**Low-profile rack carrier for car body shops**

**Who needs it**
- Integrators who fit out body shops order from our catalogue. Their customers move part racks by forklift through aisles where people walk.
- They need a driverless carrier that drives under a rack, lifts it, carries it and sets it down.

**Load and racks**
- Payload 1,000 kg; its centre up to 100 mm off the middle and 0.9 m above the floor.
- Racks are 1.6 m square, with their underside at 285 mm and 1,500 mm clear between the legs.
- Rack feet rise at least 25 mm, within 4 s.
- The carrier turns on the spot between the legs while the rack keeps its heading.

**Driving**
- At least 1.4 m/s laden.
- Crosses 5 mm floor steps laden, also from rest against the step.
- Works an 8-hour shift on 48 V.
- Existing docks have two contacts, 52 mm apart and 88 mm above the floor.
- Printed codes on the floor and under each rack's centre give position.

**Safety and surroundings**
- Stops to IEC 60204-1, finger gaps to ISO 13854; it must stop for people in its path.
- Indoors, with grinding dust. No greasing between yearly services.

**Service**
- At most 280 kg, for the customers' hoists.
- One person can change the battery.

**Making and cost**
- 500 a year.
- Build cost aim: 9,000 dollars. All moulds and forming tools together: 40,000 dollars.
- Our trade is welded plate and sheet work. Our milling machine takes work up to 600 mm long, and we have no time to set wheels or shim frames one by one.

## Design

**What the rack asks for**

I budget 225 kg for the carrier, so the laden weight is 1,225 × 9.81 = 12.0 kN. The lift carries the rack and about 76 kg of its own moving parts, 10.6 kN in all. Braking at 1.2 m/s² takes 1,225 × 1.2 = 1.47 kN of grip.

Height is the tight dimension. From the floor up I spend 25 mm on ground clearance and 5 on the base plate. The lift frame's underside lies at 194 when down. Frame, slewing ring, plate and mat bring the top to 261.5 mm, which leaves 23.5 mm under a rack. A 60 mm stroke then raises the rack by 36.5 mm.

A 1.6 m rack that turned with the carrier would sweep 2.26 m. So the plate sits on a turntable that runs backward while the body spins. The body sweeps 1,326 mm over its bumpers.

**Keeping grip on an uneven floor**

Two drive wheels amidships turn the carrier on the spot, and four castors carry the rest. On a rigid frame the drive wheels would need springs. At a friction of 0.5, 1.47 kN of braking needs 2.9 kN on them, but the empty carrier weighs only 2.2 kN: the springs would lift it off its castors.

Instead, each drive wheel shares a rocker with a rear castor, and a pivoted beam carries both front castors. The chassis rests on three pivots, and grip grows with the load. With the pivot 240 mm from the wheel and 170 from the castor, each drive wheel gets 1.54 kN. Together they grip with 3.08 × 0.5 = 1.54 kN at steady speed. A hard stop tips weight forward and takes about a tenth of that, so the full 1.2 m/s² needs a friction of about 0.54. Each front castor bears 2.3 kN. With the load 100 mm forward it bears 3.07, and a stop at 1.2 m/s² adds about 0.78: 3.85 against a rating of 400 kg, or 3.92 kN. That leaves no reserve, so the castors' maker must confirm such peaks, or a stronger castor is needed. Nothing needs setting; rubber buffers end the swing.

Rockers are 15 mm S355 plate. The front beam is 25 mm, because a floor step pushes its castors backward, which bends it across its thickness and twists it.

**Drive**

A 750 W servo with a 20:1 hub reducer gives 45 N m at each 200 mm wheel, 900 N for the pair, against some 240 N of rolling resistance at 2 %. At 3,000 rpm that is 1.57 m/s. The reducer's output bearings carry the wheel. The tyre is polyurethane, moulded on to a fluted aluminium rim.

**Lifting one tonne in little height**

A scissor with 400 mm arms and 100 mm between its pivots when down needs 10.6 / tan 14.5° = 41 kN of pull. Four screw jacks need far less, but also four screws, their nuts and a drive that keeps them level, which the cost aim speaks against.

I choose two cross shafts, tied to turn together. Four 80 mm arms push the frame up through short links. One crank with a 30 mm throw turns the rear shaft through a connecting rod. The rod carries about 11 kN, so the crank needs at most 11 × 30 = 330 N m before friction; a 240:1 reducer on another 750 W servo gives 480. The crank turns 155° and stops just short of its dead centres. Raised, the rod's line passes 7 mm from the crank's centre, so the brake holds only about 80 N m. Nor can the crank drive the frame into its stops.

Arms, levers, links and rod are laser-cut S355. Pins are turned 42CrMo4 in dry bushes, which need no grease. Four guide posts take the side forces.

**Turning the plate**

A slewing ring with a 306 mm bore carries the plate and leaves room for a camera that reads the rack's code. A 600 W servo, a 30:1 reducer and a 24-tooth pinion on the ring's 140 teeth give 290 N m. An evenly loaded rack has 1,000 × 1.6² / 6 = 427 kg m², so it can turn at about 0.7 rad/s² before friction.

The plate is 15 mm aluminium and weighs about 34 kg. A steel plate as stiff would be 10.4 mm thick and weigh 68 kg, which would use up 34 of the 55 kg between my budget and the limit.

**A frame too long for our mill**

The base plate is 1,080 mm long, so the welded chassis can't be milled. Laser-cut plates locate by tabs in slots and are welded. Jigs then guide the drills and reamers for the pivot seats. The lift motor's mount needn't be true, since the rod has a spherical bearing at the crank. Only smaller weldments go on the mill: the lift frame for its ring seat, and the rockers for their reducer seats.

Brackets are 2 mm bent steel. The covers are vacuum-formed ABS, because injection moulds for shells 860 mm wide would break the tool budget. Three small moulds remain, for the corner lens, the stop button's cup and the tyre; one lens serves all four corners.

**Seeing, stopping and wiring**

A safety scanner stands at each end, with a rubber switch edge below and four stop buttons round the body. The nose deck is low so that the front scanner sees over it. From 1.57 m/s the carrier brakes in 1.57² / 2.4 = 1.03 m. With the load 100 mm forward and a friction of 0.5 it slows at about 0.89 m/s² and needs 1.38 m, and the rack leads the scanner by 0.29. A scanner field of 1.5 m would fall short of these 1.67 m alone. I allow 0.4 s before the brakes act, which is 0.63 m, and 0.1 for the scanner's measuring error, so the field is set to 1.67 + 0.63 + 0.1 = 2.4 m. The motors brake first; then torque goes off and the spring brakes close.

Motors, reducers, ring, castors, battery, drivers and sensors are bought. Cables run along the base plate and webs, with loops to the rockers and the lift frame. Nothing electrical turns with the plate, so there is no slip ring. Each cover hangs on one plugged lead with three spare turns.

**Assembly and service**

The guides and the lift gearmotor go into the welded chassis first. The linkage is lowered between the webs and its stub shafts go in from outside. Lift frame, beam and rockers follow, then electrics, slewing ring, covers and plate. For the battery, the rear cover slides off with the plate down and turned across the body, which leaves room to draw the strap back about 10 mm and lift it out. Without strap and tail bracket the 14.5 kg pack slides out backward.

**Check against the brief**

- Payload: drives and lift are sized for 1,000 kg; the structure is to be load-tested.
- Load's centre: backward tipping starts at about 2.2 m/s², and the drives reach 2,400 N / 1,225 kg = 1.96. Sideways is weaker. The edge of the pivots' triangle passes 188 mm from the middle, so a load 100 mm off leans the beam on to its buffer at about 9.81 × 88 / 815 = 1.1 m/s². The controller therefore holds sideways acceleration to 0.5 m/s², which is 0.7 m/s in a bend of 1 m radius. Braking there at 1.2 brings 0.5 × 0.88 + 1.2 × 0.48 = 1.0 across that edge, still under the limit; to be tested.
- Rack fit: met, 23.5 mm under the rack and 1,326 mm swept.
- Rack's heading: to be tested.
- Feet off the floor: 36.5 mm, and about 30 where an end of the plate sags 6 under a load 100 mm off. Tyres and frame give a little more, so it is to be tested.
- Lift time: 2.1 s at full speed, about 3 with ramps; to be tested.
- Speed: met, 1.57 m/s.
- Steps of 5 mm: missed from rest. The two front castors need 4.58 kN × 0.576 = 2.6 kN, and the drives peak at 2.4; at a friction of 0.5 the wheels slip before that. Rolling over at a creep is to be tested. From rest it must back off and take a run, if the buyer accepts that: 0.3 m/s brings 55 J, and with the load 100 mm forward and 630 between front and rear pivots the climb takes (4,580 + 9,810 × 100 / 630) × 0.005 = 31. The knock against the step costs some too, so the run is to be tested.
- Shift: 48 V × 30 Ah / 180 W = 8.0 h, with no reserve for ageing; to be tested. An aged pack at 80 % gives 6.4 h, so the controller sends the carrier to a dock in breaks: the 288 Wh it lacks take 288 / (48 V × 20 A) = 0.3 h.
- Docks: met, contacts 52 mm apart at 88 mm.
- Codes: one camera looks down and one up; reading is to be tested.
- Stops and people: the 2.4 m field covers the longest stop by the sum above; to be tested, with the load's centre 100 mm forward, where grip is least and the stop longest. The stops are laid out for category 1 of IEC 60204-1, but that standard wants yellow behind a red button, and the stop cups are black. Missed there; the cups must be moulded in yellow.
- Finger gaps: 25 mm or more round the lift frame, but with the plate up a finger can still reach the crank past its hood, and the guide blocks, to which the frame comes down within 2 mm. Missed there. A bellows from the lift frame to the covers must shut both off. It makes the covers slower to remove, and must let go of the rear one with the plate down, for the battery.
- Greasing: the lift runs dry; the greased ring teeth must prove a year. To be tested.
- Grinding dust: not shown. It can get in round the lift frame and through the wheel arches, to the bare interface and lamp boards and the guide bushes. The bellows would shut only the first way, so the interface board also needs a case, the lamp boards a coating and the bushes wipers.
- Mass: 225 kg budgeted, though a count of the pieces comes nearer 254. Both are under 280; to be weighed.
- Battery change by one person: met without the bellows, 14.5 kg, to be raised 11 mm over the bumper. With the bellows, freeing the rear cover is to be tested.
- Build cost and tools: not costed. One lift motor, laser-cut links, formed covers and the shared lens serve them.

The front beam's lugs are 15 mm plate. When the laden carrier backs over a 10 mm sill, a lug of 10 would bear an estimated 290 to 330 MPa, too near the yield of 355. At 15 it bears at most 330 × 10 / 15 = 220, and less where it bends, which is under 355 / 1.5 = 237. But that spares only 17 MPa on an estimate, and leaves out fatigue of the welds; both must be worked out before release. These lugs and the base plate at the rocker lugs go first in the load test.

**Open points, not yet in the model that follows**

- These hold up release: bellows, yellow stop cups, the interface board's case, the lamp boards' coating, the bushes' wipers, the castor maker's word on peak loads, the sums for the beam lugs' stress and weld fatigue, and the buyer's answer on steps.

design.py (build123d, millimetres) builds the pieces and their assembly, and ends with product, the parts list, where each made piece names the folder of its shop programs. Its other words: bodies: what moves as one, the first standing still; joins: how the copies of a body hold; joints: a tree, each at 0 in the pose drawn; stops: copies that meet at the end of a range; loops: pins that close a linkage; couples: gears, screws, belts and cables; rolls: how it runs on the floor; cables: drawn only; order: each copy with the way it comes from, and how far; show: about six seconds of the product at work; along: threaded on before the wire is fixed; carries: the load of its use; yearly: how many are made in a year; spec: the ratings, loads, sizes and flows of such a product; drives: what moves each axis; tools: tool points with their payload. Part 1 of 4:

FILE: design.py
"""Low-profile lifting AGV for racks of one tonne."""

import math
from functools import cache

from build123d import *


# ---- Body
WIDTH, LENGTH, CORNER = 860, 1100, 100
SKIRT_Z, DECK_Z, TOP_Z = 42, 163, 216  # lower edge of the covers, low decks, raised deck
WALL, SEAM = 3, 2
DRAFT = 1.5  # the walls lean in so that they leave the forming tool
LEAN = math.tan(math.radians(DRAFT))
EDGE_R, FOOT_R, NOSE_R, RISER_SLOPE = 7, 8, 30, 20
NOSE = [(480, -110), (72, -437)]  # foot of the raised deck's front wall
TAIL = [(480, 315), (230, 520)]  # foot of its rear wall
OPENING = [(110, -326), (265, -184), (265, 184), (135, 240)]  # right half of the way for the lift frame, with a finger gap of 25 to ISO 13854
LID = [(58, -404), (385, -142), (385, 348), (220, 485)]
LID_T = 2
FRONT, RIGHT, REAR, LEFT = 0, 90, 180, 270  # the four faces; u runs along each, to the right as one faces it
ARCH_R = 107
WINDOW, SLOT, PANEL, RECESS = (100, 25), (66, 12), (168, 55), (84, 55)
WINDOW_R = 3
SIDE_WINDOW_U, SIDE_WINDOW_Z = 254, 139
SIDE_SCREW_U, SIDE_SCREW_Z = 155, (86, 147)
NOTCH_W, NOTCH_Z = 14, 60
FACE_Z, PANEL_U, STOP_U = 101, -186, 241
FRONT_WINDOW, SLOT_Z = (109, 111), 61
SIDE_STOP_U, SIDE_STOP_Z = 391, 122
BUTTON_PITCH = 36
REAR_FACE_Z, CHARGE_WINDOW, CHARGE_U, SCAN_SLOT, SCAN_SLOT_Z = 88, (110, 44), 115, (320, 20), 137
BRACKET_X, BRACKET_Y, BRACKET_SCREW_Z = 300, 528, 140
DECK_POSTS = [(s * x, y) for x, y in ((75, -528), (337, -418)) for s in (-1, 1)]
LID_POSTS = [(s * x, y) for x, y in ((300, -125), (314, 92), (205, 470)) for s in (-1, 1)]
POST_AF, POST_THREAD, POST_STUD = 12, 13, 16
SCANNER_Y, SCANNER_W, SCANNER_TOP = -509, 54, 214
LIGHT_START, LIGHT_H, LIGHT_SHELF, LIGHT_SCREW_R, LIGHT_SCREW_ANGLES = 360, 22, 2.5, 84, (15, 75)
LAMP_BOARD_R, LAMP_BOARD_END, BOARD_T = (77, 95), 4, 1.6
CUP_DEPTH, CUP_WALL, CUP_FLANGE, CUP_DRAFT = 25, 3, 5, 3
PANE_T, PANEL_T, PANEL_LAP, PANEL_SINK, BUTTON_HOLE = 2, 3, 8, 12, 16.2
BUMPER_PROUD = 5  # more than the 2 that work its switch

# ---- Welded chassis
GROUND, BASE_T, BASE_INSET = 25, 5, 10
FLOOR = GROUND + BASE_T
PLATE_T, LINK_T, THICK_T, SHEET_T, BEND_R = 10, 8, 15, 2, 2.5
TAB, TAB_PLAY, PLATE_PLAY = 30, 0.4, 1.2  # plate to EN 10029 class A may be 1 thicker than its name; the welding fixture sets it in its slot
WEB_X = 185  # inner face
WEB_TABS, MAIN_TABS = (-230, 80, 420), (-347, 0, 347)
FRONT_CROSS_Y, MAIN_CROSS_Y, REAR_CROSS_Y, CROSS_Z, MAIN_CROSS_Z, HALVING_Z = -315, 190, 347, 120, 130, 60
MAIN_T = THICK_T  # the rocker pivots stand behind the main cross member, and twist it
SADDLE_Z, TAIL_Y, TAIL_Z, STRIP_Z = 94, 230, 68, 75  # as high as the rod, the lift motor and the rockers allow
# Arches for the harness: middle, width, height
MAIN_ARCHES, WEB_ARCHES = [(x, 50, 32) for x in (-250, -145, 145, 250)], [(-282, 36, 55), (-80, 70, 55), (140, 50, 32)]
ARCH_CORNER, LINER_T, LINER_LAP = 8, 1.5, 1
WHEEL_BAY, CASTOR_HOLE_R, CAMERA_HOLE = (328, 108), 71, 70

# ---- Wheels and suspension
WHEEL_D, TYRE_W, TYRE_EDGE, RIM_D, WHEEL_FACE = 200, 50, 6, 174, 422
AXLE_Z = WHEEL_D / 2
RIM_BORE, RIM_WEB, RIM_SPIGOT, RIM_CIRCLE = 140, 16, 35, 90
FLUTES, FLUTE_D, FLUTE_DEPTH = 24, 16, 1.5  # across the rim, to key the tyre
ROCKER_X, ROCKER_Y, PIVOT_Z, ROCKER_SWING = 347.5, 240, 85, 2.5  # the pivots are the line over which a rack would tip it backward
ROCKER_STOP, ROCKER_BOSS_R = 3.2, 33  # past its buffer a rocker lands on the main cross member, before motor or tail touch down
BEAM_Y, BEAM_SWING, BEAM_T = -390, 3, 25  # a sill bends the beam across its thickness and twists it
BEAM_NECK, ROCKER_NECK, NECK_R = (175, 145), (365, 154), 15  # the top edge where each steps up over its castor, and the corner under it
FRONT_CASTOR_X, REAR_CASTOR = 230, (325, 410)
CASTOR_D, CASTOR_H, CASTOR_TRAIL, CASTOR_PLATE, CASTOR_HOLES = 75, 100, 22, (104, 80, 6), (84, 60)
BUFFER_D, BUFFER_H, ROCKER_BUFFERS, BEAM_BUFFER_X = 20, 15, (122, 322), 120
HUB_L, LUG_GAP, LUG_R = 60, 64, 35
TUBE_D, TUBE_BORE, TUBE_PLAY = 42, 22, 0.3
BEAM_HOLE = 42.25  # drilled for the hub
PIN_D, BUSH_D, RUN = 20, 23, 0.04  # bushes to ISO 3547; RUN is the play, taken off the pins
BUSH_FLANGE_T, BUSH_FLANGED_L, BUSH_PRESS = 1.5, 21.5, 0.05
PIN_FLANGE_D, PIN_FLANGE_T, PIN_CIRCLE = 56, 6, 42
HUB_PILOT, HUB_CIRCLE, HUB_FLANGE_D, HUB_FLANGE_T, HUB_BACK = 100, 124, 140, 14, 17  # hub reducer
RELIEF_R, RELIEF_CIRCLE, RELIEF_ANGLES = 14, 81, (45, 90, 135, 225, 315)  # the motor's corners and plugs pass, so that the gearmotor draws out through the wheel arch
ROCKER_FACE = ROCKER_X + THICK_T / 2
HUB_FACE = WHEEL_FACE - RIM_WEB - ROCKER_FACE
DRIVE_RATIO, LIFT_RATIO, TURN_RATIO = 20, 240, 30
# Servo flanges: square, pilot, bolt circle, screw, shaft, shaft length, body length, plugs behind the flange
SERVO_80 = (80, 70, 90, 6, 19, 35, 135, (84, 118))
SERVO_60 = (60, 50, 70, 5, 14, 30, 135, (62, 92))
SERVO_FLANGE_T, PLUG_H = 10, 10
COLLAR_Z, COLLAR_W, COLLAR_WALL = 24, 14, 11  # the slit collar that clamps a motor's shaft

# ---- Lift
STROKE, OVERRUN = 60, 2  # the crank's dead centres lie 1.1 under and 0.8 over the stroke, so it can't drive the frame into its stops
SHAFT_Y, SHAFT_D = (-230, 80), 50
ARM, LINK, EYE_R, BOSS_R, SIDE_PLAY = 80, 115, 19, 34, 0.5
ARM_X, LEVER_X, ROD_X = 115, 157.5, -72
ARM_ANGLE = math.degrees(math.asin(STROKE / 2 / ARM))
ARM_REACH = ARM * math.cos(math.radians(ARM_ANGLE))
TIE = SHAFT_Y[1] - SHAFT_Y[0]
SHAFT_L = 2 * (WEB_X - BUSH_FLANGE_T - SIDE_PLAY)
FORK_GAP, FORK_WEB, FORK_WEB_AT = THICK_T + 2, 50, 32  # the gap takes the thickest plate with its coat
GRIP = FORK_GAP + 2 * LINK_T
PIN_HEAD, PIN_TIP, KEEPER_R = (38, 3), 1, 14.5  # the link pins slide in, and a screw through the head keeps each in its fork
ROD_BUSH_D = 24
CRANK_Y, CRANK_Z, THROW, ROD = 275, 110, 30, 201
CRANK_D, CRANK_T, CRANK_SPIGOT, CRANK_CIRCLE, CRANK_COLLAR = 92, 16, (30, 3), 60, (30, 2)
CRANK_SCREWS, CRANK_DOWEL_ANGLES = (60, 120, 180, 240, 300), (150, 210)
DOWEL_SHANK, DOWEL_NOSE, DOWEL_PROUD = (8.02, 10), (7.9, 10), 9  # stepped dowels: 8 p6 in the crank, and with play in the reducer's 8 H7 holes, since the spigot centres it
BALL_BORE, BALL_D, BALL_W, BALL_SEAT = 25, 42, 20, 41.96  # spherical plain bearing to ISO 12240, series E, pressed in
CRANK_FACE = ROD_X + BALL_W / 2 + CRANK_COLLAR[1] + CRANK_T
MOUNT_X = CRANK_FACE + 2 + THICK_T  # the face that the lift reducer sits on
LIFT_PILOT, LIFT_CIRCLE, LIFT_FLANGE, LIFT_FLATS, LIFT_BODY = 100, 136, (152, 16), 134, (120, 132)
MOUNT_PLAY, MOUNT_ANGLES = 0.5, (-30, 30, 60, 90, 120, 150)  # the rod's spherical bearing takes up what welding leaves; a driver reaches each screw over the left web
GUIDE_X, GUIDE_Y, GUIDE_D, GUIDE_SEAT, GUIDE_SPIGOT, GUIDE_THREAD = 217, 140, 25, 28, (16, 14), 16
BLOCK, BLOCK_HOLES, BLOCK_GRIP = (70, 64, 45), (50, 36), 16  # along, high, deep
GUIDE_L = STROKE + BLOCK[1] + 2 * OVERRUN
GUIDE_PLAY, GUIDE_HOLE = 0.1, 17  # each post floats in its hole until it has found its bushes, and is then clamped
CAP_D, CAP_T = 34, 6
FRAME_Z, FRAME_BORE = 194, 260  # underside, when lowered
BLOCK_Z = FRAME_Z - OVERRUN - BLOCK[1] / 2
LUG_DROP = FRAME_Z - (PIVOT_Z - STROKE / 2 + LINK)
LIMIT_Z, LIMIT_GAP = (66, 121), 1.5
FRAME_UP = FRAME_Z + STROKE
FRAME_TOP = FRAME_UP + THICK_T

# ---- Turntable
PLATE, PLATE_CORNER, PLATE_HOLE, DECK_T, MAT_T, PLATE_TURN = (820, 1070), 150, 190, 15, 3, 90
MODULE, RING_TEETH, PINION_TEETH, BACKLASH = 3, 140, 24, 0.25
RING_BORE, RACE_D, RING_TOP_D, RING_H, RING_STEP, RING_FACE = 306, 359, 410, 30, 5, 20
INNER_CIRCLE, OUTER_CIRCLE, RING_DOWELS = 330, 386, (22.5, 202.5)
DOWEL_SLOT = (12, 8.05)  # the second dowel of each ring only clocks it
PLATE_SCREWS, PLATE_SINK, PLATE_THREAD = 16, (17.5, 9), 22
PINION_ANGLE, PINION_W, PINION_BORE, KEY = 281, 23, 20, (6, 20, 3.5, 2.8)  # key and keyways to DIN 6885
TURN_BOX, TURN_HOLES, TURN_PILOT = (100, 78), 84, 60
TURN_OFFSET, TURN_NECK, CROWN = 16, 145, (80, 12)  # hypoid offset, motor flange from the output axis, crown wheel
DISC_D, DISC_SCREW_R, ZERO_R, ZERO_ANGLE = 298, 140, 115, 225
RING_SEAT, SEAT_DEPTH = (302, 364), 0.5  # faced after welding
RING_Z = FRAME_TOP - SEAT_DEPTH
PLATE_Z = RING_Z + RING_STEP + RING_H

# ---- Sensors and electrics
STAND_Z, STAND_LEG, STAND_FOOT, SENSOR_HOLES, LENS_HOLE, CAMERA_H = 102, 45, 66, 40, 34, 35
RANGE_BODY, RANGE_HOLES, RANGE_EYE, RANGE_FLANGE = (30, 20, 18), 40, (24, 14), 8
BATTERY, STRAP_W = (364, 124, 175), 36
BATTERY_Y = REAR_CROSS_Y + PLATE_T + BATTERY[1] / 2  # foam pads centre it between the webs, and press it on to the base plate and against the rear cross member
BATTERY_PAD, PAD_GAP, PAD_X, TAIL_PAD_X = (50, 32, 4), 3, 155, 115
# The tail bracket shuts the battery in, and carries the rear scanner and the charging block; without it the battery slides out backward
TAIL_BRACKET_Y = BATTERY_Y + BATTERY[1] / 2 + PAD_GAP  # its face toward the battery
REAR_SCANNER_Z, SCANNER_BACK_HOLES = 44, [(x, z) for x in (-20, 20) for z in (12, 52)]
CHARGER, CHARGER_HOLES = (120, 56, 58), (100, 36)
BOARD, BOARD_AT, BOARD_HOLES, BOARD_RISE = (110, 110), (-214, 287), (100, 100), 50
HEAT_PLATE, HEAT_T = (150, 140), 6
BAY_Y, DRIVER_X = -245, (262, 298, 334, 370)
FOOT_T, EAR = 3, 12
SPEAKER_AT, SPEAKER_HOLES = (-125, -480), 56
CABLE_GUIDES = [(-130, 10), (130, 10)]
LOOP_Y, LOOP_Z, GROMMET_HOLE, GROMMET_FLANGE = -165, 50, 20, (26, 3)
LOOPS_AT = {8: [45], 5: [0, 75], 4: [-45]}  # cable size -> where the loops from the lift frame are gripped
# Each cover's leads meet in a box that is glued under its deck; a lead with spare turns joins that to a box on the base plate
JUNCTION, JUNCTION_PITCH = (44, 44, 18), 14
SPARE_R, SPARE_TURNS, SPARE_PITCH = 30, 3, 9
# Cased units on a foot: (width, depth, height), plugs on top, places on the base plate
UNITS = {
    "Servo driver": ((32, 110, 56), [(0, y) for y in (-45, -27, -9, 9, 27, 45)], [(x, BAY_Y) for x in DRIVER_X]),
    "Power terminal": ((26, 110, 30), [(0, y) for y in (-45, -27, -9, 9, 27, 45)], [(222, BAY_Y)]),
    "Controller": ((100, 110, 45), [(x, y) for x in (-30, 0, 30) for y in (-30, 30)], [(-342, BAY_Y)]),
    "Safety relay": ((68, 110, 50), [(x, y) for x in (-22, 0, 22) for y in (-36, 0, 36)], [(-254, BAY_Y)]),
    "Brake relay": ((40, 95, 40), [(x, y) for x in (-10, 10) for y in (-36, -12, 12, 36)][1:], [(270, -112)]),
    "Network switch": ((40, 95, 40), [(x, y) for x in (-10, 10) for y in (-36, -12, 12, 36)], [(-270, -112)]),
    "Converter": ((56, 95, 36), [(0, -30), (0, 0), (0, 30)], [(-128, 282)]),
    "Contactor": ((50, 50, 58), [(13, 14), (13, -14), (-13, -14)], [(277, 290)]),
    "Fuse holder": ((28, 50, 30), [(0, -15), (0, 15)], [(230, 360)]),
    "Antenna": ((16, 20, 70), [(0, 0)], [(-358, -470), (358, -470)]),
}
DEPTH_CAMERA_Y, DEPTH_FEET = -512, [(-25, 19), (25, 19)]

CLEAR = {3: 3.4, 4: 4.5, 5: 5.5, 6: 6.6, 8: 9, 10: 11}
PITCH = {3: 0.5, 4: 0.7, 5: 0.8, 6: 1, 8: 1.25, 10: 1.5, 12: 1}
CLINCH_HOLE, LEAD_IN = 5.4, 0.5
ON, UNDER = (Align.CENTER, Align.CENTER, Align.MIN), (Align.CENTER, Align.CENTER, Align.MAX)


# ---- Patterns and sketches
def polar(r, angle, x=0, y=0):
    return x + r * math.cos(math.radians(angle)), y + r * math.sin(math.radians(angle))


def circle_of(d, count, start=0, x=0, y=0):
    return [polar(d / 2, start + 360 * k / count, x, y) for k in range(count)]


def corners(a, b, x=0, y=0):
    return [(x + s * a / 2, y + t * b / 2) for s in (-1, 1) for t in (-1, 1)]


def both_sides(half):
    """A whole outline from its right half."""
    return [*half, *((-p[0], *p[1:]) for p in reversed(half))]


def outline(points, r=0):
    """A polygon of (x, y) or (x, y, corner radius); r is the radius of the other corners."""
    with BuildSketch(mode=Mode.PRIVATE) as sketch:
        turn = sum(a[0] * b[1] - b[0] * a[1] for a, b in zip(points, [*points[1:], points[0]]))
        Polygon(*[p[:2] for p in (points if turn > 0 else points[::-1])], align=None)
        for p in points:
            if radius := p[2] if len(p) > 2 else r:
                fillet(sketch.vertices().sort_by_distance((*p[:2], 0))[0], radius)
    return sketch.sketch


def link_outline(length, r1, r2, waist=0):
    """Two eyes, at the origin and along x, joined by tangents or by a narrower bar."""
    with BuildSketch(mode=Mode.PRIVATE) as sketch:
        Circle(r1)
        with Locations((length, 0)):
            Circle(r2)
        if waist:
            Rectangle(length, waist, align=(Align.MIN, Align.CENTER))
            fillet([v for v in sketch.vertices() if abs(abs(v.Y) - waist / 2) < 0.01], 20)
        else:
            a = math.degrees(math.acos((r1 - r2) / length))
            Polygon(polar(r1, -a), polar(r2, -a, length), polar(r2, a, length), polar(r1, a), align=None)
    return sketch.sketch


def bent_section(line):
    """The section, in XZ, of sheet that is bent along a centre line."""
    points = [Vector(*p) for p in line]
    ways = [(b - a).normalized() for a, b in zip(points, points[1:])]
    sides = {1: [], -1: []}
    for p, a, b in zip(points, [ways[0], *ways], [*ways, ways[-1]]):
        mitre, turn = Vector(-a.Y - b.Y, a.X + b.X) / (1 + a.dot(b)), a.cross(b).Z
        for s, side in sides.items():
            q = p + mitre * (s * SHEET_T / 2)
            side.append((q.X, q.Y, 0 if abs(turn) < 1e-6 else BEND_R + SHEET_T * (turn * s < 0)))
    return Plane.XZ * outline(sides[1] + sides[-1][::-1])


def top_hat(leg, foot, height):
    return both_sides([(leg, height - SHEET_T / 2), (leg, SHEET_T / 2), (foot, SHEET_T / 2)][::-1])


def turned(profile):
    """A half section of (radius, z), to revolve about z."""
    return Plane.XZ * outline(profile)


def gear_outline(teeth, phase=0):
    """Involute teeth of 20 degrees; the first points along phase."""
    pitch_r = MODULE * teeth / 2
    base, tip, root = pitch_r * math.cos(math.radians(20)), pitch_r + MODULE, pitch_r - 1.25 * MODULE
    involute = lambda r: math.tan(a := math.acos(min(base / r, 1))) - a
    half = lambda r: math.degrees((math.pi * MODULE - BACKLASH) / 4 / pitch_r + involute(pitch_r) - involute(r))
    low = root + 0.33 * MODULE
    arcs = []
    for k in range(teeth):
        mid, gap, following = (phase + 360 * (k + step) / teeth for step in (0, 0.5, 1))
        arcs += [[polar(r, mid + s * half(r)) for r in (low, pitch_r, tip)] for s in (-1, 1)]
        arcs += [[polar(tip, mid + s * half(tip)) for s in (-1, 0, 1)], [polar(low, mid + half(low)), polar(root, gap), polar(low, following - half(low))]]
    face = Face(Wire([Edge.make_three_point_arc(*points) for points in arcs]))
    return face if face.normal_at().Z > 0 else -face


def drill(holes, z):
    """Through holes of (x, y, diameter, kind), entered from z. Seats get a lead-in, "sunk" holes take a countersunk head."""
    for d, kind in sorted({h[2:] for h in holes}):
        with Locations(*[(x, y, z) for x, y, *rest in holes if tuple(rest) == (d, kind)]):
            if kind == "seat":
                CounterSinkHole(d / 2, d / 2 + LEAD_IN, counter_sink_angle=90)
            elif kind == "sunk":
                CounterSinkHole(CLEAR[d] / 2, 1.12 * d, counter_sink_angle=90)
            else:
                Hole(d / 2)


def holes(points, d, kind="plain"):
    return [(x, y, d, kind) for x, y in points]


def pivot_holes(x=0, y=0):
    return holes([(x, y)], PIN_D, "seat") + holes(circle_of(PIN_CIRCLE, 4, 45, x, y), 5, "tap")


def tabs(places, z=FLOOR):
    """In a sketch: tabs that locate an upright plate in the base plate's slots."""
    with Locations(*[(x, z - BASE_T / 2 + 0.5) for x in places]):
        Rectangle(TAB, BASE_T - 1)


def cable_arches(arches):
    """In a sketch: arches at the foot of an upright plate, for the harness."""
    for middle, width, height in arches:
        with Locations((middle, FLOOR)):
            RectangleRounded(width, 2 * height, ARCH_CORNER, mode=Mode.SUBTRACT)


# ---- Places
def seat(at, z_dir, x_dir=None):
    return Plane(origin=at, z_dir=z_dir, x_dir=x_dir or ((0, 1, 0) if abs(z_dir[0]) > 0.9 else (1, 0, 0))).location


def side_on(x, y=0, z=0, turn=0):
    """For a flat piece that is drawn as seen from the right, with its thickness toward +x."""
    return seat((x, y, z), (1, 0, 0), (0, *polar(1, turn)))


def end_on(y, x=0, z=0):
    """For a flat piece that is drawn as seen from the front, with its thickness toward -y."""
    return seat((x, y, z), (0, -1, 0))


def face_plane(face, u=0, z=0):
    """Upright and outside a face of the body, at its lower edge's distance."""
    return Rot(0, 0, face) * seat((u, -(LENGTH if face in (FRONT, REAR) else WIDTH) / 2, z), (0, -1, 0))


def on_wall(face, u, z, depth=0):
    """On the leaning outside of a cover, or depth behind it; z points out."""
    return face_plane(face, u, z) * Pos(0, 0, -(z - SKIRT_Z) * LEAN) * Rot(-DRAFT, 0, 0) * Pos(0, 0, -depth)


FLIP = Rot(180, 0, 0)
PINION_AT = polar(MODULE * (RING_TEETH + PINION_TEETH) / 2, PINION_ANGLE)
LIGHT_Z = FLOOR + SHEET_T + 20 + LIGHT_SHELF / 2
CORNER_AT = (WIDTH / 2 - CORNER, LENGTH / 2 - CORNER)
LIGHT_LEG = CORNER_AT[1] - LIGHT_START
QUARTERS = [(1, 1, 0), (-1, 1, 90), (-1, -1, 180), (1, -1, 270)]
CORNER_PLACES = [Pos(s * CORNER_AT[0], t * CORNER_AT[1]) * Rot(0, 0, a) for s, t, a in QUARTERS]
LIGHT_SCREWS = [polar(LIGHT_SCREW_R, a) for a in LIGHT_SCREW_ANGLES]
BUMPER_SCREWS = [(s * x, y) for x, y in ((150, LENGTH / 2 - 18), (WIDTH / 2 - 18, LIGHT_START + 14)) for s in (-1, 1)]
CASTORS = [(s * x, y) for x, y in ((FRONT_CASTOR_X, BEAM_Y), REAR_CASTOR) for s in (-1, 1)]
GUIDES = corners(2 * GUIDE_X, 2 * GUIDE_Y)
LINKS = [(s * ARM_X, y + ARM_REACH) for y in SHAFT_Y for s in (-1, 1)]
ROCKER_LUG_X = [s * (ROCKER_X + t * (LUG_GAP + PLATE_T) / 2) for s in (-1, 1) for t in (-1, 1)]
BEAM_LUG_Y = [BEAM_Y + t * (LUG_GAP + THICK_T) / 2 for t in (-1, 1)]
BUFFERS = [(s * ROCKER_X, y) for s in (-1, 1) for y in ROCKER_BUFFERS] + [(s * BEAM_BUFFER_X, BEAM_Y) for s in (-1, 1)]
# Junction boxes of the front and the rear cover: on the base plate, and under the deck, one coil's width along their own y
JUNCTION_PLACES = [Pos(100, -435, FLOOR), Pos(-275, 140, FLOOR) * Rot(0, 0, -90)]
COVER_JUNCTION_PLACES = [place * Pos(0, -SPARE_TURNS * SPARE_PITCH, z - WALL - FLOOR) * FLIP for place, z in zip(JUNCTION_PLACES, (DECK_Z, TOP_Z))]
JUNCTION_EARS = corners(0, JUNCTION[1] + EAR)[:2]


def crank_angle(lift):
    """The crank's angle from +y when the frame is that far above its lowest place; the pin passes over the top."""
    y, z = polar(ARM, 90 + math.degrees(math.asin((lift - STROKE / 2) / ARM)), SHAFT_Y[1] - CRANK_Y, PIVOT_Z - CRANK_Z)
    far = math.hypot(y, z)
    return math.degrees(math.atan2(z, y) - math.acos((far**2 + THROW**2 - ROD**2) / (2 * far * THROW)))


CRANK_ANGLE = crank_angle(STROKE)
CRANK_SWING = CRANK_ANGLE - crank_angle(0)
CRANK_PIN = polar(THROW, CRANK_ANGLE, CRANK_Y, CRANK_Z)
LEVER_PINS = [polar(ARM, 90 + ARM_ANGLE, y, PIVOT_Z) for y in SHAFT_Y]
ROD_ANGLE = math.degrees(math.atan2(LEVER_PINS[1][1] - CRANK_PIN[1], LEVER_PINS[1][0] - CRANK_PIN[0]))
ARM_PIN_Z = PIVOT_Z + STROKE / 2

SIDE_MID = lambda z: WIDTH / 2 - WALL - SHEET_T / 2 - (z - SKIRT_Z) * LEAN
END_MID = lambda z: SIDE_MID(z) + (LENGTH - WIDTH) / 2
SIDE_PANEL_SPAN, SIDE_PANEL_TOP, SIDE_PANEL_FOOT = (114, 340), 155, [(409, 126), (409, 325)]
SIDE_PANEL_LINE = [(399, FLOOR + 1), (SIDE_MID(FLOOR + 1), FLOOR + 1), (SIDE_MID(SIDE_PANEL_TOP), SIDE_PANEL_TOP)]
UNDER_DECK = DECK_Z - WALL
BRACKET_W, BRACKET_FOOT = 20, (486,)
BRACKET_LINE = [(476, FLOOR + 1), (500, FLOOR + 1), (500, UNDER_DECK - 1), (END_MID(UNDER_DECK - 1), UNDER_DECK - 1), (END_MID(130), 130)]
RANGE_BRACKET_W, RANGE_BRACKET_Y, RANGE_BRACKET_FOOT = 52, 537, corners(36, 0, FRONT_WINDOW[0], -506)[::2]
RANGE_BRACKET_LINE = [(498, FLOOR + 1), (RANGE_BRACKET_Y, FLOOR + 1), (RANGE_BRACKET_Y, FRONT_WINDOW[1] + 14)]
STAND_LINE, STAND_FEET = top_hat(STAND_LEG, STAND_FOOT, STAND_Z - FLOOR), [(-57, 0), (57, 0)]
STRAP_LINE, STRAP_FEET = top_hat(198, 224, BATTERY[2] + PAD_GAP + SHEET_T), [(-213, 0), (213, 0)]
CABLE_GUIDE_LINE, CABLE_GUIDE_FEET, CABLE_GUIDE_W = top_hat(30, 51, 34), [(-42, 0), (42, 0)], 24
LOOP_LINE = [(LOOP_Y - 26, FLOOR + 1), (LOOP_Y - 1, FLOOR + 1), (LOOP_Y - 1, LOOP_Z + 16)]
LOOP_W, LOOP_FEET = 180, [(x, LOOP_Y - 17) for x in (-75, 22)]
TAIL_LINE = [(TAIL_BRACKET_Y + 32, FLOOR + 1), (TAIL_BRACKET_Y + 1, FLOOR + 1), (TAIL_BRACKET_Y + 1, 120)]
TAIL_W, TAIL_FEET = 360, [(x, TAIL_BRACKET_Y + 20) for x in (-41, 60, 160)]


def unit_ears(size):
    w, d, _ = size
    return corners(w - 20, d + EAR) if w > 60 else [(0, -(d + EAR) / 2), (0, (d + EAR) / 2)]


def shifted(points, *origins):
    return [(a + x, b + y) for a, b in origins for x, y in points]


# Screws that go into the base plate: name -> (thread, length, height of the head's seat, places)
BASE_SCREWS = {
    "Driver screw": (4, 14, FLOOR + HEAT_T + FOOT_T, shifted(unit_ears(UNITS["Servo driver"][0]), *UNITS["Servo driver"][2])),
    "Unit screw": (4, 8, FLOOR + FOOT_T, [p for name, (size, _, places) in UNITS.items() if name != "Servo driver" for p in shifted(unit_ears(size), *places)]
                   + shifted(DEPTH_FEET, (0, DEPTH_CAMERA_Y)) + corners(SPEAKER_HOLES, SPEAKER_HOLES, *SPEAKER_AT)
                   + [tuple((place * Pos(*p)).position)[:2] for place in JUNCTION_PLACES for p in JUNCTION_EARS]),
    "Bracket screw": (5, 8, FLOOR + SHEET_T, [(s * x, t * y) for x, y in SIDE_PANEL_FOOT + [(BRACKET_X, BRACKET_FOOT[0])] for s, t, _ in QUARTERS] + RANGE_BRACKET_FOOT
                      + shifted(STAND_FEET, (0, SCANNER_Y)) + shifted(STRAP_FEET, (0, BATTERY_Y)) + TAIL_FEET),
    "Guide screw": (5, 8, FLOOR + SHEET_T, shifted(CABLE_GUIDE_FEET, *CABLE_GUIDES) + LOOP_FEET + STAND_FEET),
    "Bumper screw": (4, 8, FLOOR + SHEET_T, [(x, t * y) for t in (-1, 1) for x, y in BUMPER_SCREWS]),
}
LIGHT_STANDOFFS = [tuple((place * Pos(*p)).position)[:2] for place in CORNER_PLACES for p in LIGHT_SCREWS]
BOARD_STANDOFFS = corners(*BOARD_HOLES, *BOARD_AT)


# ---- Chassis
BASE_HOLES = [h for d, _, _, places in BASE_SCREWS.values() for h in holes(places, d, "tap")] + holes(LIGHT_STANDOFFS + BOARD_STANDOFFS, 3, "tap") + holes(BUFFERS, 6, "tap")
BASE_HOLES += holes(DECK_POSTS + LID_POSTS, 4, "tap")
NOSE_RIB_X, NOSE_RIB_TAB = LUG_R + PLATE_T / 2, -340


@cache
def make_base_plate():
    lengthwise = [(s * (WEB_X + PLATE_T / 2), y) for s in (-1, 1) for y in WEB_TABS] + [(x, ROCKER_Y) for x in ROCKER_LUG_X] + [(s * NOSE_RIB_X, NOSE_RIB_TAB) for s in (-1, 1)]
    across = [(0, y + PLATE_T / 2) for y in (FRONT_CROSS_Y, REAR_CROSS_Y)]
    with BuildPart() as plate:
        with BuildSketch():
            RectangleRounded(WIDTH - 2 * BASE_INSET, LENGTH - 2 * BASE_INSET, CORNER - BASE_INSET)
            with Locations((-WIDTH / 2, 0), (WIDTH / 2, 0)):
                RectangleRounded(WIDTH - 2 * WHEEL_BAY[0], 2 * WHEEL_BAY[1], 10, mode=Mode.SUBTRACT)
            with Locations(*CASTORS):
                Circle(CASTOR_HOLE_R, mode=Mode.SUBTRACT)
            Circle(CAMERA_HOLE / 2, mode=Mode.SUBTRACT)
            with Locations(SPEAKER_AT, *circle_of(36, 8, 0, *SPEAKER_AT)):  # speaker grille
                Circle(4, mode=Mode.SUBTRACT)
            with Locations(*lengthwise):
                Rectangle(PLATE_T + PLATE_PLAY, TAB + TAB_PLAY, mode=Mode.SUBTRACT)
            with Locations(*across):
                Rectangle(TAB + TAB_PLAY, PLATE_T + PLATE_PLAY, mode=Mode.SUBTRACT)
            with Locations(*[(x, MAIN_CROSS_Y + MAIN_T / 2) for x in MAIN_TABS]):
                Rectangle(TAB + TAB_PLAY, MAIN_T + PLATE_PLAY, mode=Mode.SUBTRACT)
            with Locations(*[(0, y) for y in BEAM_LUG_Y]):
                Rectangle(TAB + TAB_PLAY, THICK_T + PLATE_PLAY, mode=Mode.SUBTRACT)
            with Locations((MOUNT_X - THICK_T / 2, CRANK_Y)):
                Rectangle(THICK_T + PLATE_PLAY, TAB + TAB_PLAY, mode=Mode.SUBTRACT)
        extrude(amount=BASE_T)
        drill(BASE_HOLES, BASE_T)
    return plate.part


BLOCK_DOWELS = corners(BLOCK_HOLES[0], 0)[::2]
WEB_HOLES = [h for y in SHAFT_Y for h in pivot_holes(y, PIVOT_Z)] + holes([(-GUIDE_Y, z) for z in LIMIT_Z], 12, "tap")
WEB_HOLES += holes(shifted(corners(*BLOCK_HOLES), (-GUIDE_Y, BLOCK_Z), (GUIDE_Y, BLOCK_Z)), 8, "tap") + holes(shifted(BLOCK_DOWELS, (-GUIDE_Y, BLOCK_Z), (GUIDE_Y, BLOCK_Z)), 6, "seat")


@cache
def make_web():
    high, middle, tail = FRAME_Z - 3, 125, 500
    tower = lambda y: [(y - 55, middle), (y - 40, high), (y + 40, high), (y + 55, middle)]
    with BuildPart() as web:
        with BuildSketch():
            add(outline([(FRONT_CROSS_Y, FLOOR, 0), (FRONT_CROSS_Y, CROSS_Z), (SHAFT_Y[0] - 35, middle), *tower(-GUIDE_Y), *tower(GUIDE_Y)[:3], (TAIL_Y, TAIL_Z), (tail, TAIL_Z), (tail, FLOOR, 0)], 8))
            tabs(WEB_TABS)
            cable_arches(WEB_ARCHES)
            with Locations((MAIN_CROSS_Y + MAIN_T / 2, FLOOR)):  # halved over the main cross member
                Rectangle(MAIN_T + PLATE_PLAY, 2 * (HALVING_Z - FLOOR), mode=Mode.SUBTRACT)
        extrude(amount=PLATE_T)
        drill(WEB_HOLES, PLATE_T)
    return web.part


@cache
def make_tail_doubler():
    """Lies against a web where it dips under the lift motor, and shares the motor mount's reaction."""
    front = MAIN_CROSS_Y + MAIN_T
    with BuildPart() as doubler:
        extrude(outline([(front, FLOOR), (front, MAIN_CROSS_Z - 8), (TAIL_Y - 2, TAIL_Z, 8), (REAR_CROSS_Y, TAIL_Z), (REAR_CROSS_Y, FLOOR)]), PLATE_T)
    return doubler.part


@cache
def make_main_cross_member():
    inner, outer = ROCKER_X - LUG_GAP / 2, ROCKER_X + LUG_GAP / 2 + PLATE_T
    with BuildPart() as member:
        with BuildSketch():
            add(outline(both_sides([(outer, FLOOR, 0), (outer, STRIP_Z, 0), (inner, STRIP_Z, 8), (inner, MAIN_CROSS_Z - 10), (inner - 10, MAIN_CROSS_Z)]), 4))
            with Locations((ROD_X, 0)):  # saddle for the rod and the crank hood
                add(outline(both_sides([(28, SADDLE_Z, 6), (38, MAIN_CROSS_Z + 1)])), mode=Mode.SUBTRACT)
            tabs(MAIN_TABS)
            cable_arches(MAIN_ARCHES)
            with Locations(*[(s * (WEB_X + PLATE_T / 2), HALVING_Z) for s in (-1, 1)]):
                Rectangle(PLATE_T + PLATE_PLAY, CROSS_Z, align=(Align.CENTER, Align.MIN), mode=Mode.SUBTRACT)
        extrude(amount=MAIN_T)
    return member.part


@cache
def make_cross_member():
    with BuildPart() as member:
        with BuildSketch():
            add(outline(both_sides([(WEB_X, FLOOR), (WEB_X, CROSS_Z)])))
            tabs([0])
        extrude(amount=PLATE_T)
    return member.part


@cache
def make_nose_rib():
    tip, rise = BEAM_Y - 55, BEAM_Y + 16
    with BuildPart() as rib:
        with BuildSketch():
            add(outline([(FRONT_CROSS_Y, FLOOR, 0), (FRONT_CROSS_Y, CROSS_Z, 0), (rise + 8, CROSS_Z), (rise, 46), (tip, 46), (tip, FLOOR, 0)], 5))
            tabs([NOSE_RIB_TAB])
        extrude(amount=PLATE_T)
    return rib.part


LUG_HOLES = pivot_holes(0, PIVOT_Z)


def pivot_lug(thickness):
    with BuildPart() as lug:
        with BuildSketch():
            add(outline(both_sides([(LUG_R, FLOOR), (LUG_R, PIVOT_Z)])))
            with Locations((0, PIVOT_Z)):
                Circle(LUG_R)
            tabs([0])
        extrude(amount=thickness)
        drill(LUG_HOLES, thickness)
    return lug.part


@cache
def make_pivot_lug():
    return pivot_lug(PLATE_T)


@cache
def make_beam_lug():
    """Thicker, because a sill pushes the beam against it and bends it across its thickness."""
    return pivot_lug(THICK_T)


MOUNT_BOLTS = [polar(LIFT_CIRCLE / 2, a) for a in MOUNT_ANGLES]
MOUNT_HOLES = holes(shifted(MOUNT_BOLTS, (CRANK_Y, CRANK_Z)), CLEAR[10])
MOUNT_TOP, HOOD_SCREW_Y, HOOD_THREAD = CRANK_Z + 78, (CRANK_Y - 20, CRANK_Y + 20), 8


@cache
def make_motor_mount():
    front = MAIN_CROSS_Y + MAIN_T
    with BuildPart() as mount:
        with BuildSketch():
            add(outline([(front, FLOOR, 0), (REAR_CROSS_Y, FLOOR, 0), (REAR_CROSS_Y, MOUNT_TOP), (front, MOUNT_TOP)], 40))
            tabs([CRANK_Y])
            with Locations((CRANK_Y, CRANK_Z)):
                Circle((LIFT_PILOT + MOUNT_PLAY) / 2, mode=Mode.SUBTRACT)
        extrude(amount=THICK_T)
        drill(MOUNT_HOLES, THICK_T)
        with Locations(*[seat((y, MOUNT_TOP, THICK_T / 2), (0, 1, 0)) for y in HOOD_SCREW_Y]):
            blind_thread(5, HOOD_THREAD)
    return mount.part


# ---- Suspension and wheels
def buffer_z(lever, swing):
    """The underside of an arm that meets its buffer's far edge at the end of its swing."""
    return FLOOR + BUFFER_H + round((lever + BUFFER_D / 2 - 1) * math.sin(math.radians(swing)), 1)


PAD_TOP = CASTOR_H + PLATE_T
ROCKER_HOLES = holes([(0, AXLE_Z)], HUB_PILOT, "seat") + holes(circle_of(HUB_CIRCLE, 8, 22.5, 0, AXLE_Z), CLEAR[8])


def rocker_outline():
    nose, heel = (buffer_z(abs(y - ROCKER_Y), ROCKER_SWING) for y in ROCKER_BUFFERS)
    stop = STRIP_Z + round((ROCKER_Y - MAIN_CROSS_Y) * math.tan(math.radians(ROCKER_STOP)), 1)
    tail = REAR_CASTOR[1] + 15
    with BuildSketch(mode=Mode.PRIVATE) as sketch:
        add(outline([(20, nose, 0), (ROCKER_BUFFERS[0] + 22, nose, 20), (MAIN_CROSS_Y - 15, stop, 20), (ROCKER_Y, stop, 0), (ROCKER_Y, PIVOT_Z - ROCKER_BOSS_R, 0), (ROCKER_BUFFERS[1] - 16, heel, 0),
                     (ROCKER_BUFFERS[1] + 16, heel), (352, PAD_TOP, NECK_R), (tail, PAD_TOP, 0), (tail, PAD_TOP + 20), (*ROCKER_NECK, 40), (MAIN_CROSS_Y, 142, 100), (20, 164, 0)], 5))
        with Locations((0, AXLE_Z)):
            Circle(HUB_FLANGE_D / 2 + 3)
        with Locations((ROCKER_Y, PIVOT_Z)):
            Circle(ROCKER_BOSS_R)
            Circle((TUBE_D + TUBE_PLAY) / 2, mode=Mode.SUBTRACT)
        with Locations(*[polar(RELIEF_CIRCLE / 2, a, 0, AXLE_Z) for a in RELIEF_ANGLES]):
            Circle(RELIEF_R, mode=Mode.SUBTRACT)
        with Locations((120, 103)):
            SlotOverall(70, 36, mode=Mode.SUBTRACT)
    return sketch.sketch


@cache
def make_rocker():
    with BuildPart() as rocker:
        extrude(rocker_outline(), THICK_T)
        drill(ROCKER_HOLES, THICK_T)
    return rocker.part


@cache
def make_castor_beam():
    heel, tip = buffer_z(BEAM_BUFFER_X, BEAM_SWING), FRONT_CASTOR_X + CASTOR_PLATE[0] / 2
    with BuildPart() as beam:
        with BuildSketch():
            add(outline(both_sides([(BEAM_BUFFER_X + 15, heel), (160, PAD_TOP, NECK_R), (tip, PAD_TOP, 0), (tip, PAD_TOP + 14), (*BEAM_NECK, 40), (30, 126, 40)]), 5))
            with Locations((0, PIVOT_Z)):
                Circle(BEAM_HOLE / 2, mode=Mode.SUBTRACT)
            with Locations((-85, 91), (85, 91)):
                SlotOverall(76, 40, mode=Mode.SUBTRACT)
        extrude(amount=BEAM_T)
    return beam.part


PAD_HOLES = holes(corners(*CASTOR_HOLES), 8, "tap")


@cache
def make_castor_pad():
    with BuildPart() as pad:
        with BuildSketch():
            RectangleRounded(*CASTOR_PLATE[:2], 8)
        extrude(amount=PLATE_T)
        drill(PAD_HOLES, PLATE_T)
    return pad.part


@cache
def make_pivot_hub():
    with BuildPart() as hub:
        Cylinder(TUBE_D / 2, HUB_L)
        with Locations((0, 0, HUB_L / 2)):
            CounterSinkHole(BUSH_D / 2, BUSH_D / 2 + LEAD_IN, counter_sink_angle=90)
    return hub.part


PIVOT_PIN_L, BEAM_PIN_L, STUB_L = LUG_GAP + 2 * PLATE_T, LUG_GAP + 2 * THICK_T, PLATE_T + SIDE_PLAY + BUSH_FLANGED_L
PIN_FLANGE_HOLES = holes(circle_of(PIN_CIRCLE, 4, 45), 5, "sunk")


def flanged_pin_profile(length):
    r = (PIN_D - RUN) / 2
    return [(0, -length), (r - 1, -length), (r, 1 - length), (r, 0), (PIN_FLANGE_D / 2, 0), (PIN_FLANGE_D / 2, PIN_FLANGE_T), (0, PIN_FLANGE_T)]


def flanged_pin(length):
    with BuildPart() as pin:
        revolve(turned(flanged_pin_profile(length)), Axis.Z)
        drill(PIN_FLANGE_HOLES, PIN_FLANGE_T)
    return pin.part


@cache
def make_pivot_pin():
    return flanged_pin(PIVOT_PIN_L)


@cache
def make_beam_pin():
    return flanged_pin(BEAM_PIN_L)


@cache
def make_stub_shaft():
    return flanged_pin(STUB_L)


RIM_SCREWS, HEAD_SINK = circle_of(RIM_CIRCLE, 4, 12), (15, 8.5)  # counterbore for an M8 socket screw
RIM_BACK = RIM_WEB - TYRE_W
BAND_D, TYRE_LIP = 186, 5  # the tyre wraps round a raised band
SEAT_STEP = [(RIM_D / 2, 0), (RIM_D / 2, TYRE_LIP), (BAND_D / 2 - 1, TYRE_LIP), (BAND_D / 2, TYRE_LIP + 1)]
TYRE_SEAT = [(r, RIM_BACK + z) for r, z in SEAT_STEP] + [(r, RIM_WEB - z) for r, z in reversed(SEAT_STEP)]
FLUTE_CIRCLE = BAND_D + FLUTE_D - 2 * FLUTE_DEPTH


def flutes():
    """The room of the rim's flutes, which the tyre fills."""
    with BuildSketch(Plane.XY.offset(RIM_BACK + TYRE_LIP), mode=Mode.PRIVATE) as sketch:
        with PolarLocations(FLUTE_CIRCLE / 2, FLUTES):
            Circle(FLUTE_D / 2)
        Circle(BAND_D / 2 + 1, mode=Mode.INTERSECT)
    return extrude(sketch.sketch, TYRE_W - 2 * TYRE_LIP, mode=Mode.PRIVATE)


@cache
def make_rim():
    with BuildPart() as rim:
        revolve(turned([(RIM_SPIGOT / 2, 1), (RIM_SPIGOT / 2 + 1, 0), (RIM_BORE / 2, 0), (RIM_BORE / 2, RIM_BACK), *TYRE_SEAT, (RIM_SPIGOT / 2, RIM_WEB)]), Axis.Z)
        with Locations(*[(x, y, RIM_WEB) for x, y in RIM_SCREWS]):
            CounterBoreHole(CLEAR[8] / 2, HEAD_SINK[0] / 2, HEAD_SINK[1])
        add(flutes(), mode=Mode.SUBTRACT)
    return rim.part


@cache
def make_tyre():
    shoulder, crown, mid = WHEEL_D / 2 - 0.5, WHEEL_D / 2, (RIM_BACK + RIM_WEB) / 2  # the tread is crowned to leave its mould
    with BuildPart() as tyre:
        revolve(turned([(shoulder, RIM_BACK, TYRE_EDGE), (crown, mid), (shoulder, RIM_WEB, TYRE_EDGE), *reversed(TYRE_SEAT)]), Axis.Z)
        add(flutes())
    return tyre.part


# ---- Lift
BUSH_SEAT_DEPTH = 24


@cache
def make_lift_shaft():
    with BuildPart() as tube:
        Cylinder(SHAFT_D / 2, SHAFT_L)
        Hole(TUBE_BORE / 2)
        with Locations(Pos(0, 0, SHAFT_L / 2), FLIP * Pos(0, 0, SHAFT_L / 2)):
            CounterSinkHole(BUSH_D / 2, BUSH_D / 2 + LEAD_IN, BUSH_SEAT_DEPTH, 90)
    return tube.part


def fork_holes(eyes):
    """Seats for link pins at (x, the angle at which the keeper screw stands)."""
    return [hole for x, angle in eyes for hole in holes([(x, 0)], PIN_D, "seat") + holes([polar(KEEPER_R, angle, x)], 4, "tap")]


LEVER_EYE, LINK_EYES, TIE_EYES = (ARM, 180), [(0, 45), (LINK, 135)], [(0, 0), (TIE, 180)]  # the links' keepers stand aside, so that a driver passes the guide posts
ARM_HOLES, ROD_LEVER_HOLES, LINK_HOLES, TIE_HOLES = holes([(ARM, 0)], BUSH_D, "seat"), fork_holes([LEVER_EYE]), fork_holes(LINK_EYES), fork_holes(TIE_EYES)


def lever(thickness, eye):
    with BuildPart() as arm:
        extrude(link_outline(ARM, BOSS_R, EYE_R), thickness)
        Hole((SHAFT_D + TUBE_PLAY) / 2)
        drill(eye, thickness)
    return arm.part


@cache
def make_lift_arm():
    return lever(THICK_T, ARM_HOLES)


@cache
def make_rod_lever():
    return lever(LINK_T, ROD_LEVER_HOLES)


@cache
def make_lift_link():
    with BuildPart() as link:
        extrude(link_outline(LINK, EYE_R, EYE_R), LINK_T)
        drill(LINK_HOLES, LINK_T)
    return link.part


@cache
def make_tie_link():
    with BuildPart() as tie:
        extrude(link_outline(TIE, EYE_R, EYE_R, 26), LINK_T)
        drill(TIE_HOLES, LINK_T)
    return tie.part


@cache
def make_fork_web():
    """Welded between the two plates of a link or a tie."""
    with BuildPart() as web:
        Box(FORK_WEB, FORK_GAP, LINK_T, align=ON)
    return web.part


ROD_HOLES = holes([(0, 0)], BALL_SEAT, "seat") + holes([(ROD, 0)], ROD_BUSH_D, "seat")

@cache
def make_connecting_rod():
    with BuildPart() as rod:
        extrude(link_outline(ROD, BALL_D / 2 + 10, EYE_R, 30), THICK_T)
        drill(ROD_HOLES, THICK_T)
    return rod.part


KEEPER_HOLES = holes([(KEEPER_R, 0)], CLEAR[4])


def link_pin_profile():
    r, tip = (PIN_D - RUN) / 2, -GRIP - PIN_TIP
    return [(0, tip), (r - 1, tip), (r, tip + 1), (r, 0), (PIN_HEAD[0] / 2, 0), (PIN_HEAD[0] / 2, PIN_HEAD[1]), (0, PIN_HEAD[1])]


@cache
def make_link_pin():
    with BuildPart() as pin:
        revolve(turned(link_pin_profile()), Axis.Z)
        drill(KEEPER_HOLES, PIN_HEAD[1])
    return pin.part


CRANK_BOLTS, CRANK_DOWELS = ([polar(CRANK_CIRCLE / 2, a) for a in angles] for angles in (CRANK_SCREWS, CRANK_DOWEL_ANGLES))
CRANK_TOP, CRANK_PIN_D, CRANK_SPIGOT_D = CRANK_T + CRANK_COLLAR[1] + BALL_W - 0.5, BALL_BORE - 0.02, CRANK_SPIGOT[0] - 0.03


def blind_thread(d, depth):
    """At the current places: a tapped hole, with the tap drill's run beyond it."""
    Cylinder(d / 2, depth, align=UNDER, mode=Mode.SUBTRACT)
    core, deep = (d - PITCH[d]) / 2, depth + 3 * PITCH[d]
    Cylinder(core, deep, align=UNDER, mode=Mode.SUBTRACT)


@cache
def make_crank():
    with BuildPart() as crank:
        Cylinder(CRANK_D / 2, CRANK_T, align=ON)
        Cylinder(CRANK_SPIGOT_D / 2, CRANK_SPIGOT[1], align=UNDER)
        with Locations((THROW, 0, CRANK_T)):
            Cylinder(CRANK_COLLAR[0] / 2, CRANK_COLLAR[1], align=ON)
            Cylinder(CRANK_PIN_D / 2, CRANK_TOP - CRANK_T, align=ON)
        chamfer([crank.edges().sort_by(Axis.Z)[k] for k in (0, -1)], LEAD_IN)
        with Locations((THROW, 0, CRANK_TOP)):
            blind_thread(8, GUIDE_THREAD)
        with Locations(*[(x, y, CRANK_T) for x, y in CRANK_BOLTS]):
            CounterBoreHole(CLEAR[8] / 2, HEAD_SINK[0] / 2, HEAD_SINK[1])
        drill(holes(CRANK_DOWELS, 8, "seat"), CRANK_T)
    return crank.part


CAP_HOLES = holes([(0, 0)], 8, "sunk")


@cache
def make_end_cap():
    with BuildPart() as cap:
        Cylinder(CAP_D / 2, CAP_T, align=ON)
        drill(CAP_HOLES, CAP_T)
    return cap.part


BLOCK_AXIS, DOWEL_DEPTH = GUIDE_X - WEB_X - PLATE_T, 12


@cache
def make_guide_block():
    with BuildPart() as block:
        Box(*BLOCK, align=ON)
        with Locations(seat((0, BLOCK[1] / 2, BLOCK_AXIS), (0, 1, 0))):
            CounterSinkHole(GUIDE_SEAT / 2, GUIDE_SEAT / 2 + LEAD_IN, counter_sink_angle=90)
        with Locations(*[(x, y, BLOCK[2]) for x, y in corners(*BLOCK_HOLES)]):
            CounterBoreHole(CLEAR[8] / 2, HEAD_SINK[0] / 2, BLOCK[2] - BLOCK_GRIP)
        with Locations(*[Pos(x, y) * FLIP for x, y in BLOCK_DOWELS]):
            Cylinder(3, DOWEL_DEPTH + 0.4, align=UNDER, mode=Mode.SUBTRACT)
    return block.part


def guide_post_profile():
    r, spigot, top = (GUIDE_D - GUIDE_PLAY) / 2, GUIDE_SPIGOT[0] / 2, GUIDE_SPIGOT[1]
    return [(0, -GUIDE_L), (r - 1, -GUIDE_L), (r, 1 - GUIDE_L), (r, 0), (spigot, 0), (spigot, top - 0.8), (spigot - 0.8, top), (0, top)]


@cache
def make_guide_post():
    with BuildPart() as post:
        revolve(turned(guide_post_profile()), Axis.Z)
        with Locations(Pos(0, 0, GUIDE_SPIGOT[1]), FLIP * Pos(0, 0, GUIDE_L)):
            blind_thread(8, GUIDE_THREAD)
    return post.part


INNER_BOLTS, OUTER_BOLTS = circle_of(INNER_CIRCLE, 8), circle_of(OUTER_CIRCLE, PLATE_SCREWS, 180 / PLATE_SCREWS)
INNER_DOWELS, OUTER_DOWELS = ([polar(d / 2, a) for a in RING_DOWELS] for d in (INNER_CIRCLE, OUTER_CIRCLE))
DISC_SCREWS = circle_of(2 * DISC_SCREW_R, 4, 67.5)
TURN_SCREWS = corners(TURN_HOLES, TURN_HOLES, *PINION_AT)
FRAME_HOLES = holes(INNER_BOLTS, 8, "tap") + holes(DISC_SCREWS, 4, "tap") + holes(TURN_SCREWS, CLEAR[6])
FRAME_TAB = 24


@cache
def make_lift_frame():
    x, y = PINION_AT
    ear = TURN_BOX[0] / 2 + 8
    right = [(130, -195), (GUIDE_X + 23, -GUIDE_Y - 23), (GUIDE_X + 23, -GUIDE_Y + 30), (190, -60), (190, 60), (GUIDE_X + 23, GUIDE_Y - 30), (GUIDE_X + 23, GUIDE_Y + 23), (130, 195)]
    with BuildPart() as frame:
        with BuildSketch():
            add(outline([*both_sides(right), (x - ear, -195), (x - ear, y - ear), (x + ear, y - ear), (x + ear, -195)], 12))
            Circle(FRAME_BORE / 2, mode=Mode.SUBTRACT)
            with Locations(*GUIDES):
                Circle(GUIDE_HOLE / 2, mode=Mode.SUBTRACT)
            with Locations(PINION_AT):  # wide enough to set the backlash
                Circle(TURN_PILOT / 2 + 0.3, mode=Mode.SUBTRACT)
            with Locations(*[(a, b + math.copysign(8, b)) for a, b in LINKS]):
                Rectangle(THICK_T + PLATE_PLAY, FRAME_TAB + TAB_PLAY, mode=Mode.SUBTRACT)
        extrude(amount=THICK_T)
        drill(FRAME_HOLES, THICK_T)
        with BuildSketch(Plane.XY.offset(THICK_T)):
            Circle(RING_SEAT[1] / 2)
            Circle(RING_SEAT[0] / 2, mode=Mode.SUBTRACT)
        extrude(amount=-SEAT_DEPTH, mode=Mode.SUBTRACT)
        with Locations(*[(x, y, THICK_T - SEAT_DEPTH) for x, y in INNER_DOWELS]):  # blind, so that the dowels can't drop out
            CounterSinkHole(4, 4 + LEAD_IN, DOWEL_DEPTH, 90)
    return frame.part


FRAME_LUG_HOLES = holes([(0, 0)], BUSH_D, "seat")


@cache
def make_frame_lug():
    with BuildPart() as lug:
        with BuildSketch():
            add(outline([(-22, LUG_DROP), (-22, -21, 18), (22, -21, 18), (28, LUG_DROP)]))
            with Locations((8, LUG_DROP)):
                Rectangle(FRAME_TAB, THICK_T - 5, align=(Align.CENTER, Align.MIN))
        extrude(amount=THICK_T)
        drill(FRAME_LUG_HOLES, THICK_T)
    return lug.part


# ---- Turntable
@cache
def make_pinion():
    with BuildPart() as pinion:
        extrude(gear_outline(PINION_TEETH), PINION_W)
        with Locations(Pos(0, 0, 0) * FLIP):
            CounterSinkHole(PINION_BORE / 2, PINION_BORE / 2 + LEAD_IN, counter_sink_angle=90)
        Box(PINION_BORE / 2 + KEY[3], KEY[0], PINION_W, align=(Align.MIN, Align.CENTER, Align.MIN), mode=Mode.SUBTRACT)
    return pinion.part


GUARD_H, GUARD_LINE = 29, [(-52, 22), (-52, -52), (52, -52), (52, 42)]  # round the pinion, up to the ring's teeth


@cache
def make_pinion_guard():
    with BuildPart() as guard:
        extrude(bent_section(GUARD_LINE), GUARD_H / 2, both=True)
    return guard.part


ZERO_FLAG_AT = polar(ZERO_R, ZERO_ANGLE)  # over the zero switch when the plate lies along the body
DECK_HOLES = holes(OUTER_DOWELS[:1], 8, "seat") + holes([ZERO_FLAG_AT], 8, "tap")


@cache
def make_lift_plate():
    with BuildPart() as plate:
        with BuildSketch():
            RectangleRounded(*PLATE, PLATE_CORNER)
            Circle(PLATE_HOLE / 2, mode=Mode.SUBTRACT)
            with Locations(OUTER_DOWELS[1]):
                SlotOverall(*DOWEL_SLOT, rotation=RING_DOWELS[1], mode=Mode.SUBTRACT)
        extrude(amount=DECK_T)
        drill(DECK_HOLES, DECK_T)
        with Locations(*[(x, y, DECK_T) for x, y in OUTER_BOLTS]):
            CounterBoreHole(CLEAR[10] / 2, PLATE_SINK[0] / 2, PLATE_SINK[1])
    return plate.part


MAT_INSET, MAT_KEYHOLE = 1, 20


@cache
def make_mat():
    with BuildPart() as mat:
        with BuildSketch():
            RectangleRounded(PLATE[0] - 2 * MAT_INSET, PLATE[1] - 2 * MAT_INSET, PLATE_CORNER - MAT_INSET)
            Circle(PLATE_HOLE / 2 + MAT_INSET, mode=Mode.SUBTRACT)
            with Locations(*OUTER_BOLTS):  # the plate's screws come out through the mat
                Circle(MAT_KEYHOLE / 2, mode=Mode.SUBTRACT)
        extrude(amount=MAT_T)
    return mat.part


@cache
def make_camera_disc():
    with BuildPart() as disc:
        Cylinder(DISC_D / 2, SHEET_T, align=ON)
        drill(holes([(0, 0)], LENS_HOLE) + holes(DISC_SCREWS + corners(SENSOR_HOLES, SENSOR_HOLES), CLEAR[4]) + holes([ZERO_FLAG_AT], 12.5), SHEET_T)
    return disc.part


# ---- Covers
@cache
def skin(wall=0, bottom=SKIRT_Z):
    """The body's outside; with wall, the room inside it."""
    inset = wall + LEAN * (bottom - SKIRT_Z)
    with BuildPart() as body:
        with BuildSketch(Plane.XY.offset(bottom)):
            RectangleRounded(WIDTH - 2 * inset, LENGTH - 2 * inset, CORNER - inset)
        extrude(amount=TOP_Z - wall - bottom, taper=DRAFT)
        for foot, far in ((NOSE, -LENGTH), (TAIL, LENGTH)):  # the low decks
            with BuildSketch(Plane.XY.offset(DECK_Z - wall)):
                add(outline(both_sides([(foot[0][0], far), *foot])))
                if wall:
                    offset(amount=wall * math.tan(math.radians(45 - RISER_SLOPE / 2)), kind=Kind.INTERSECTION)
            extrude(amount=TOP_Z - DECK_Z + 10, taper=-RISER_SLOPE, mode=Mode.SUBTRACT)
        fillet([e for e in body.edges() if e.center().Z > DECK_Z and abs(e.center().X) < WIDTH / 3 and e.bounding_box().size.Z > 40], NOSE_R - wall)
        decks = [f for f in body.faces().filter_by(Plane.XY) if abs(f.center().Z - DECK_Z + wall) < 0.01]
        risers = [f for f in body.faces() if abs(f.normal_at().Z - math.sin(math.radians(RISER_SLOPE))) < 0.15]
        fillet([e for f in decks for e in f.edges() if any(e in g.edges() for g in risers)], FOOT_R + wall)
        faces = [(f, set(f.edges())) for f in body.faces()]
        normals = {e: [f.normal_at(e @ 0.5) for f, edges in faces if e in edges] for e in body.edges() if e.center().Z > DECK_Z - wall - 1}
        fillet([e for e, (a, b) in normals.items() if a.dot(b) < 0.99], EDGE_R - wall)
    return body.part


def cover_openings(end):
    """Windows (face, u, z, width, height, corner radius) and screw holes (face, u, z) of the FRONT or REAR cover."""
    sides = [(LEFT, 1), (RIGHT, -1)] if end == FRONT else [(LEFT, -1), (RIGHT, 1)]
    level = FACE_Z if end == FRONT else REAR_FACE_Z
    windows = [(end, PANEL_U, level, *PANEL, WINDOW_R), (end, STOP_U, level, *RECESS, WINDOW_R)]
    windows += [(face, s * SIDE_WINDOW_U, SIDE_WINDOW_Z, *WINDOW, WINDOW_R) for face, s in sides]
    if end == FRONT:
        windows += [(end, *FRONT_WINDOW, *WINDOW, WINDOW_R), (end, 0, SLOT_Z, *SLOT, 5)]
        windows += [(face, s * SIDE_STOP_U, SIDE_STOP_Z, *RECESS, WINDOW_R) for face, s in sides]
    else:
        windows += [(end, CHARGE_U, level, *CHARGE_WINDOW, WINDOW_R), (end, 0, SCAN_SLOT_Z, *SCAN_SLOT, 5)]
    screws = [(end, s * BRACKET_X, BRACKET_SCREW_Z) for s in (-1, 1)] + [(face, s * SIDE_SCREW_U, z) for face, s in sides for z in SIDE_SCREW_Z]
    return windows, screws, sides
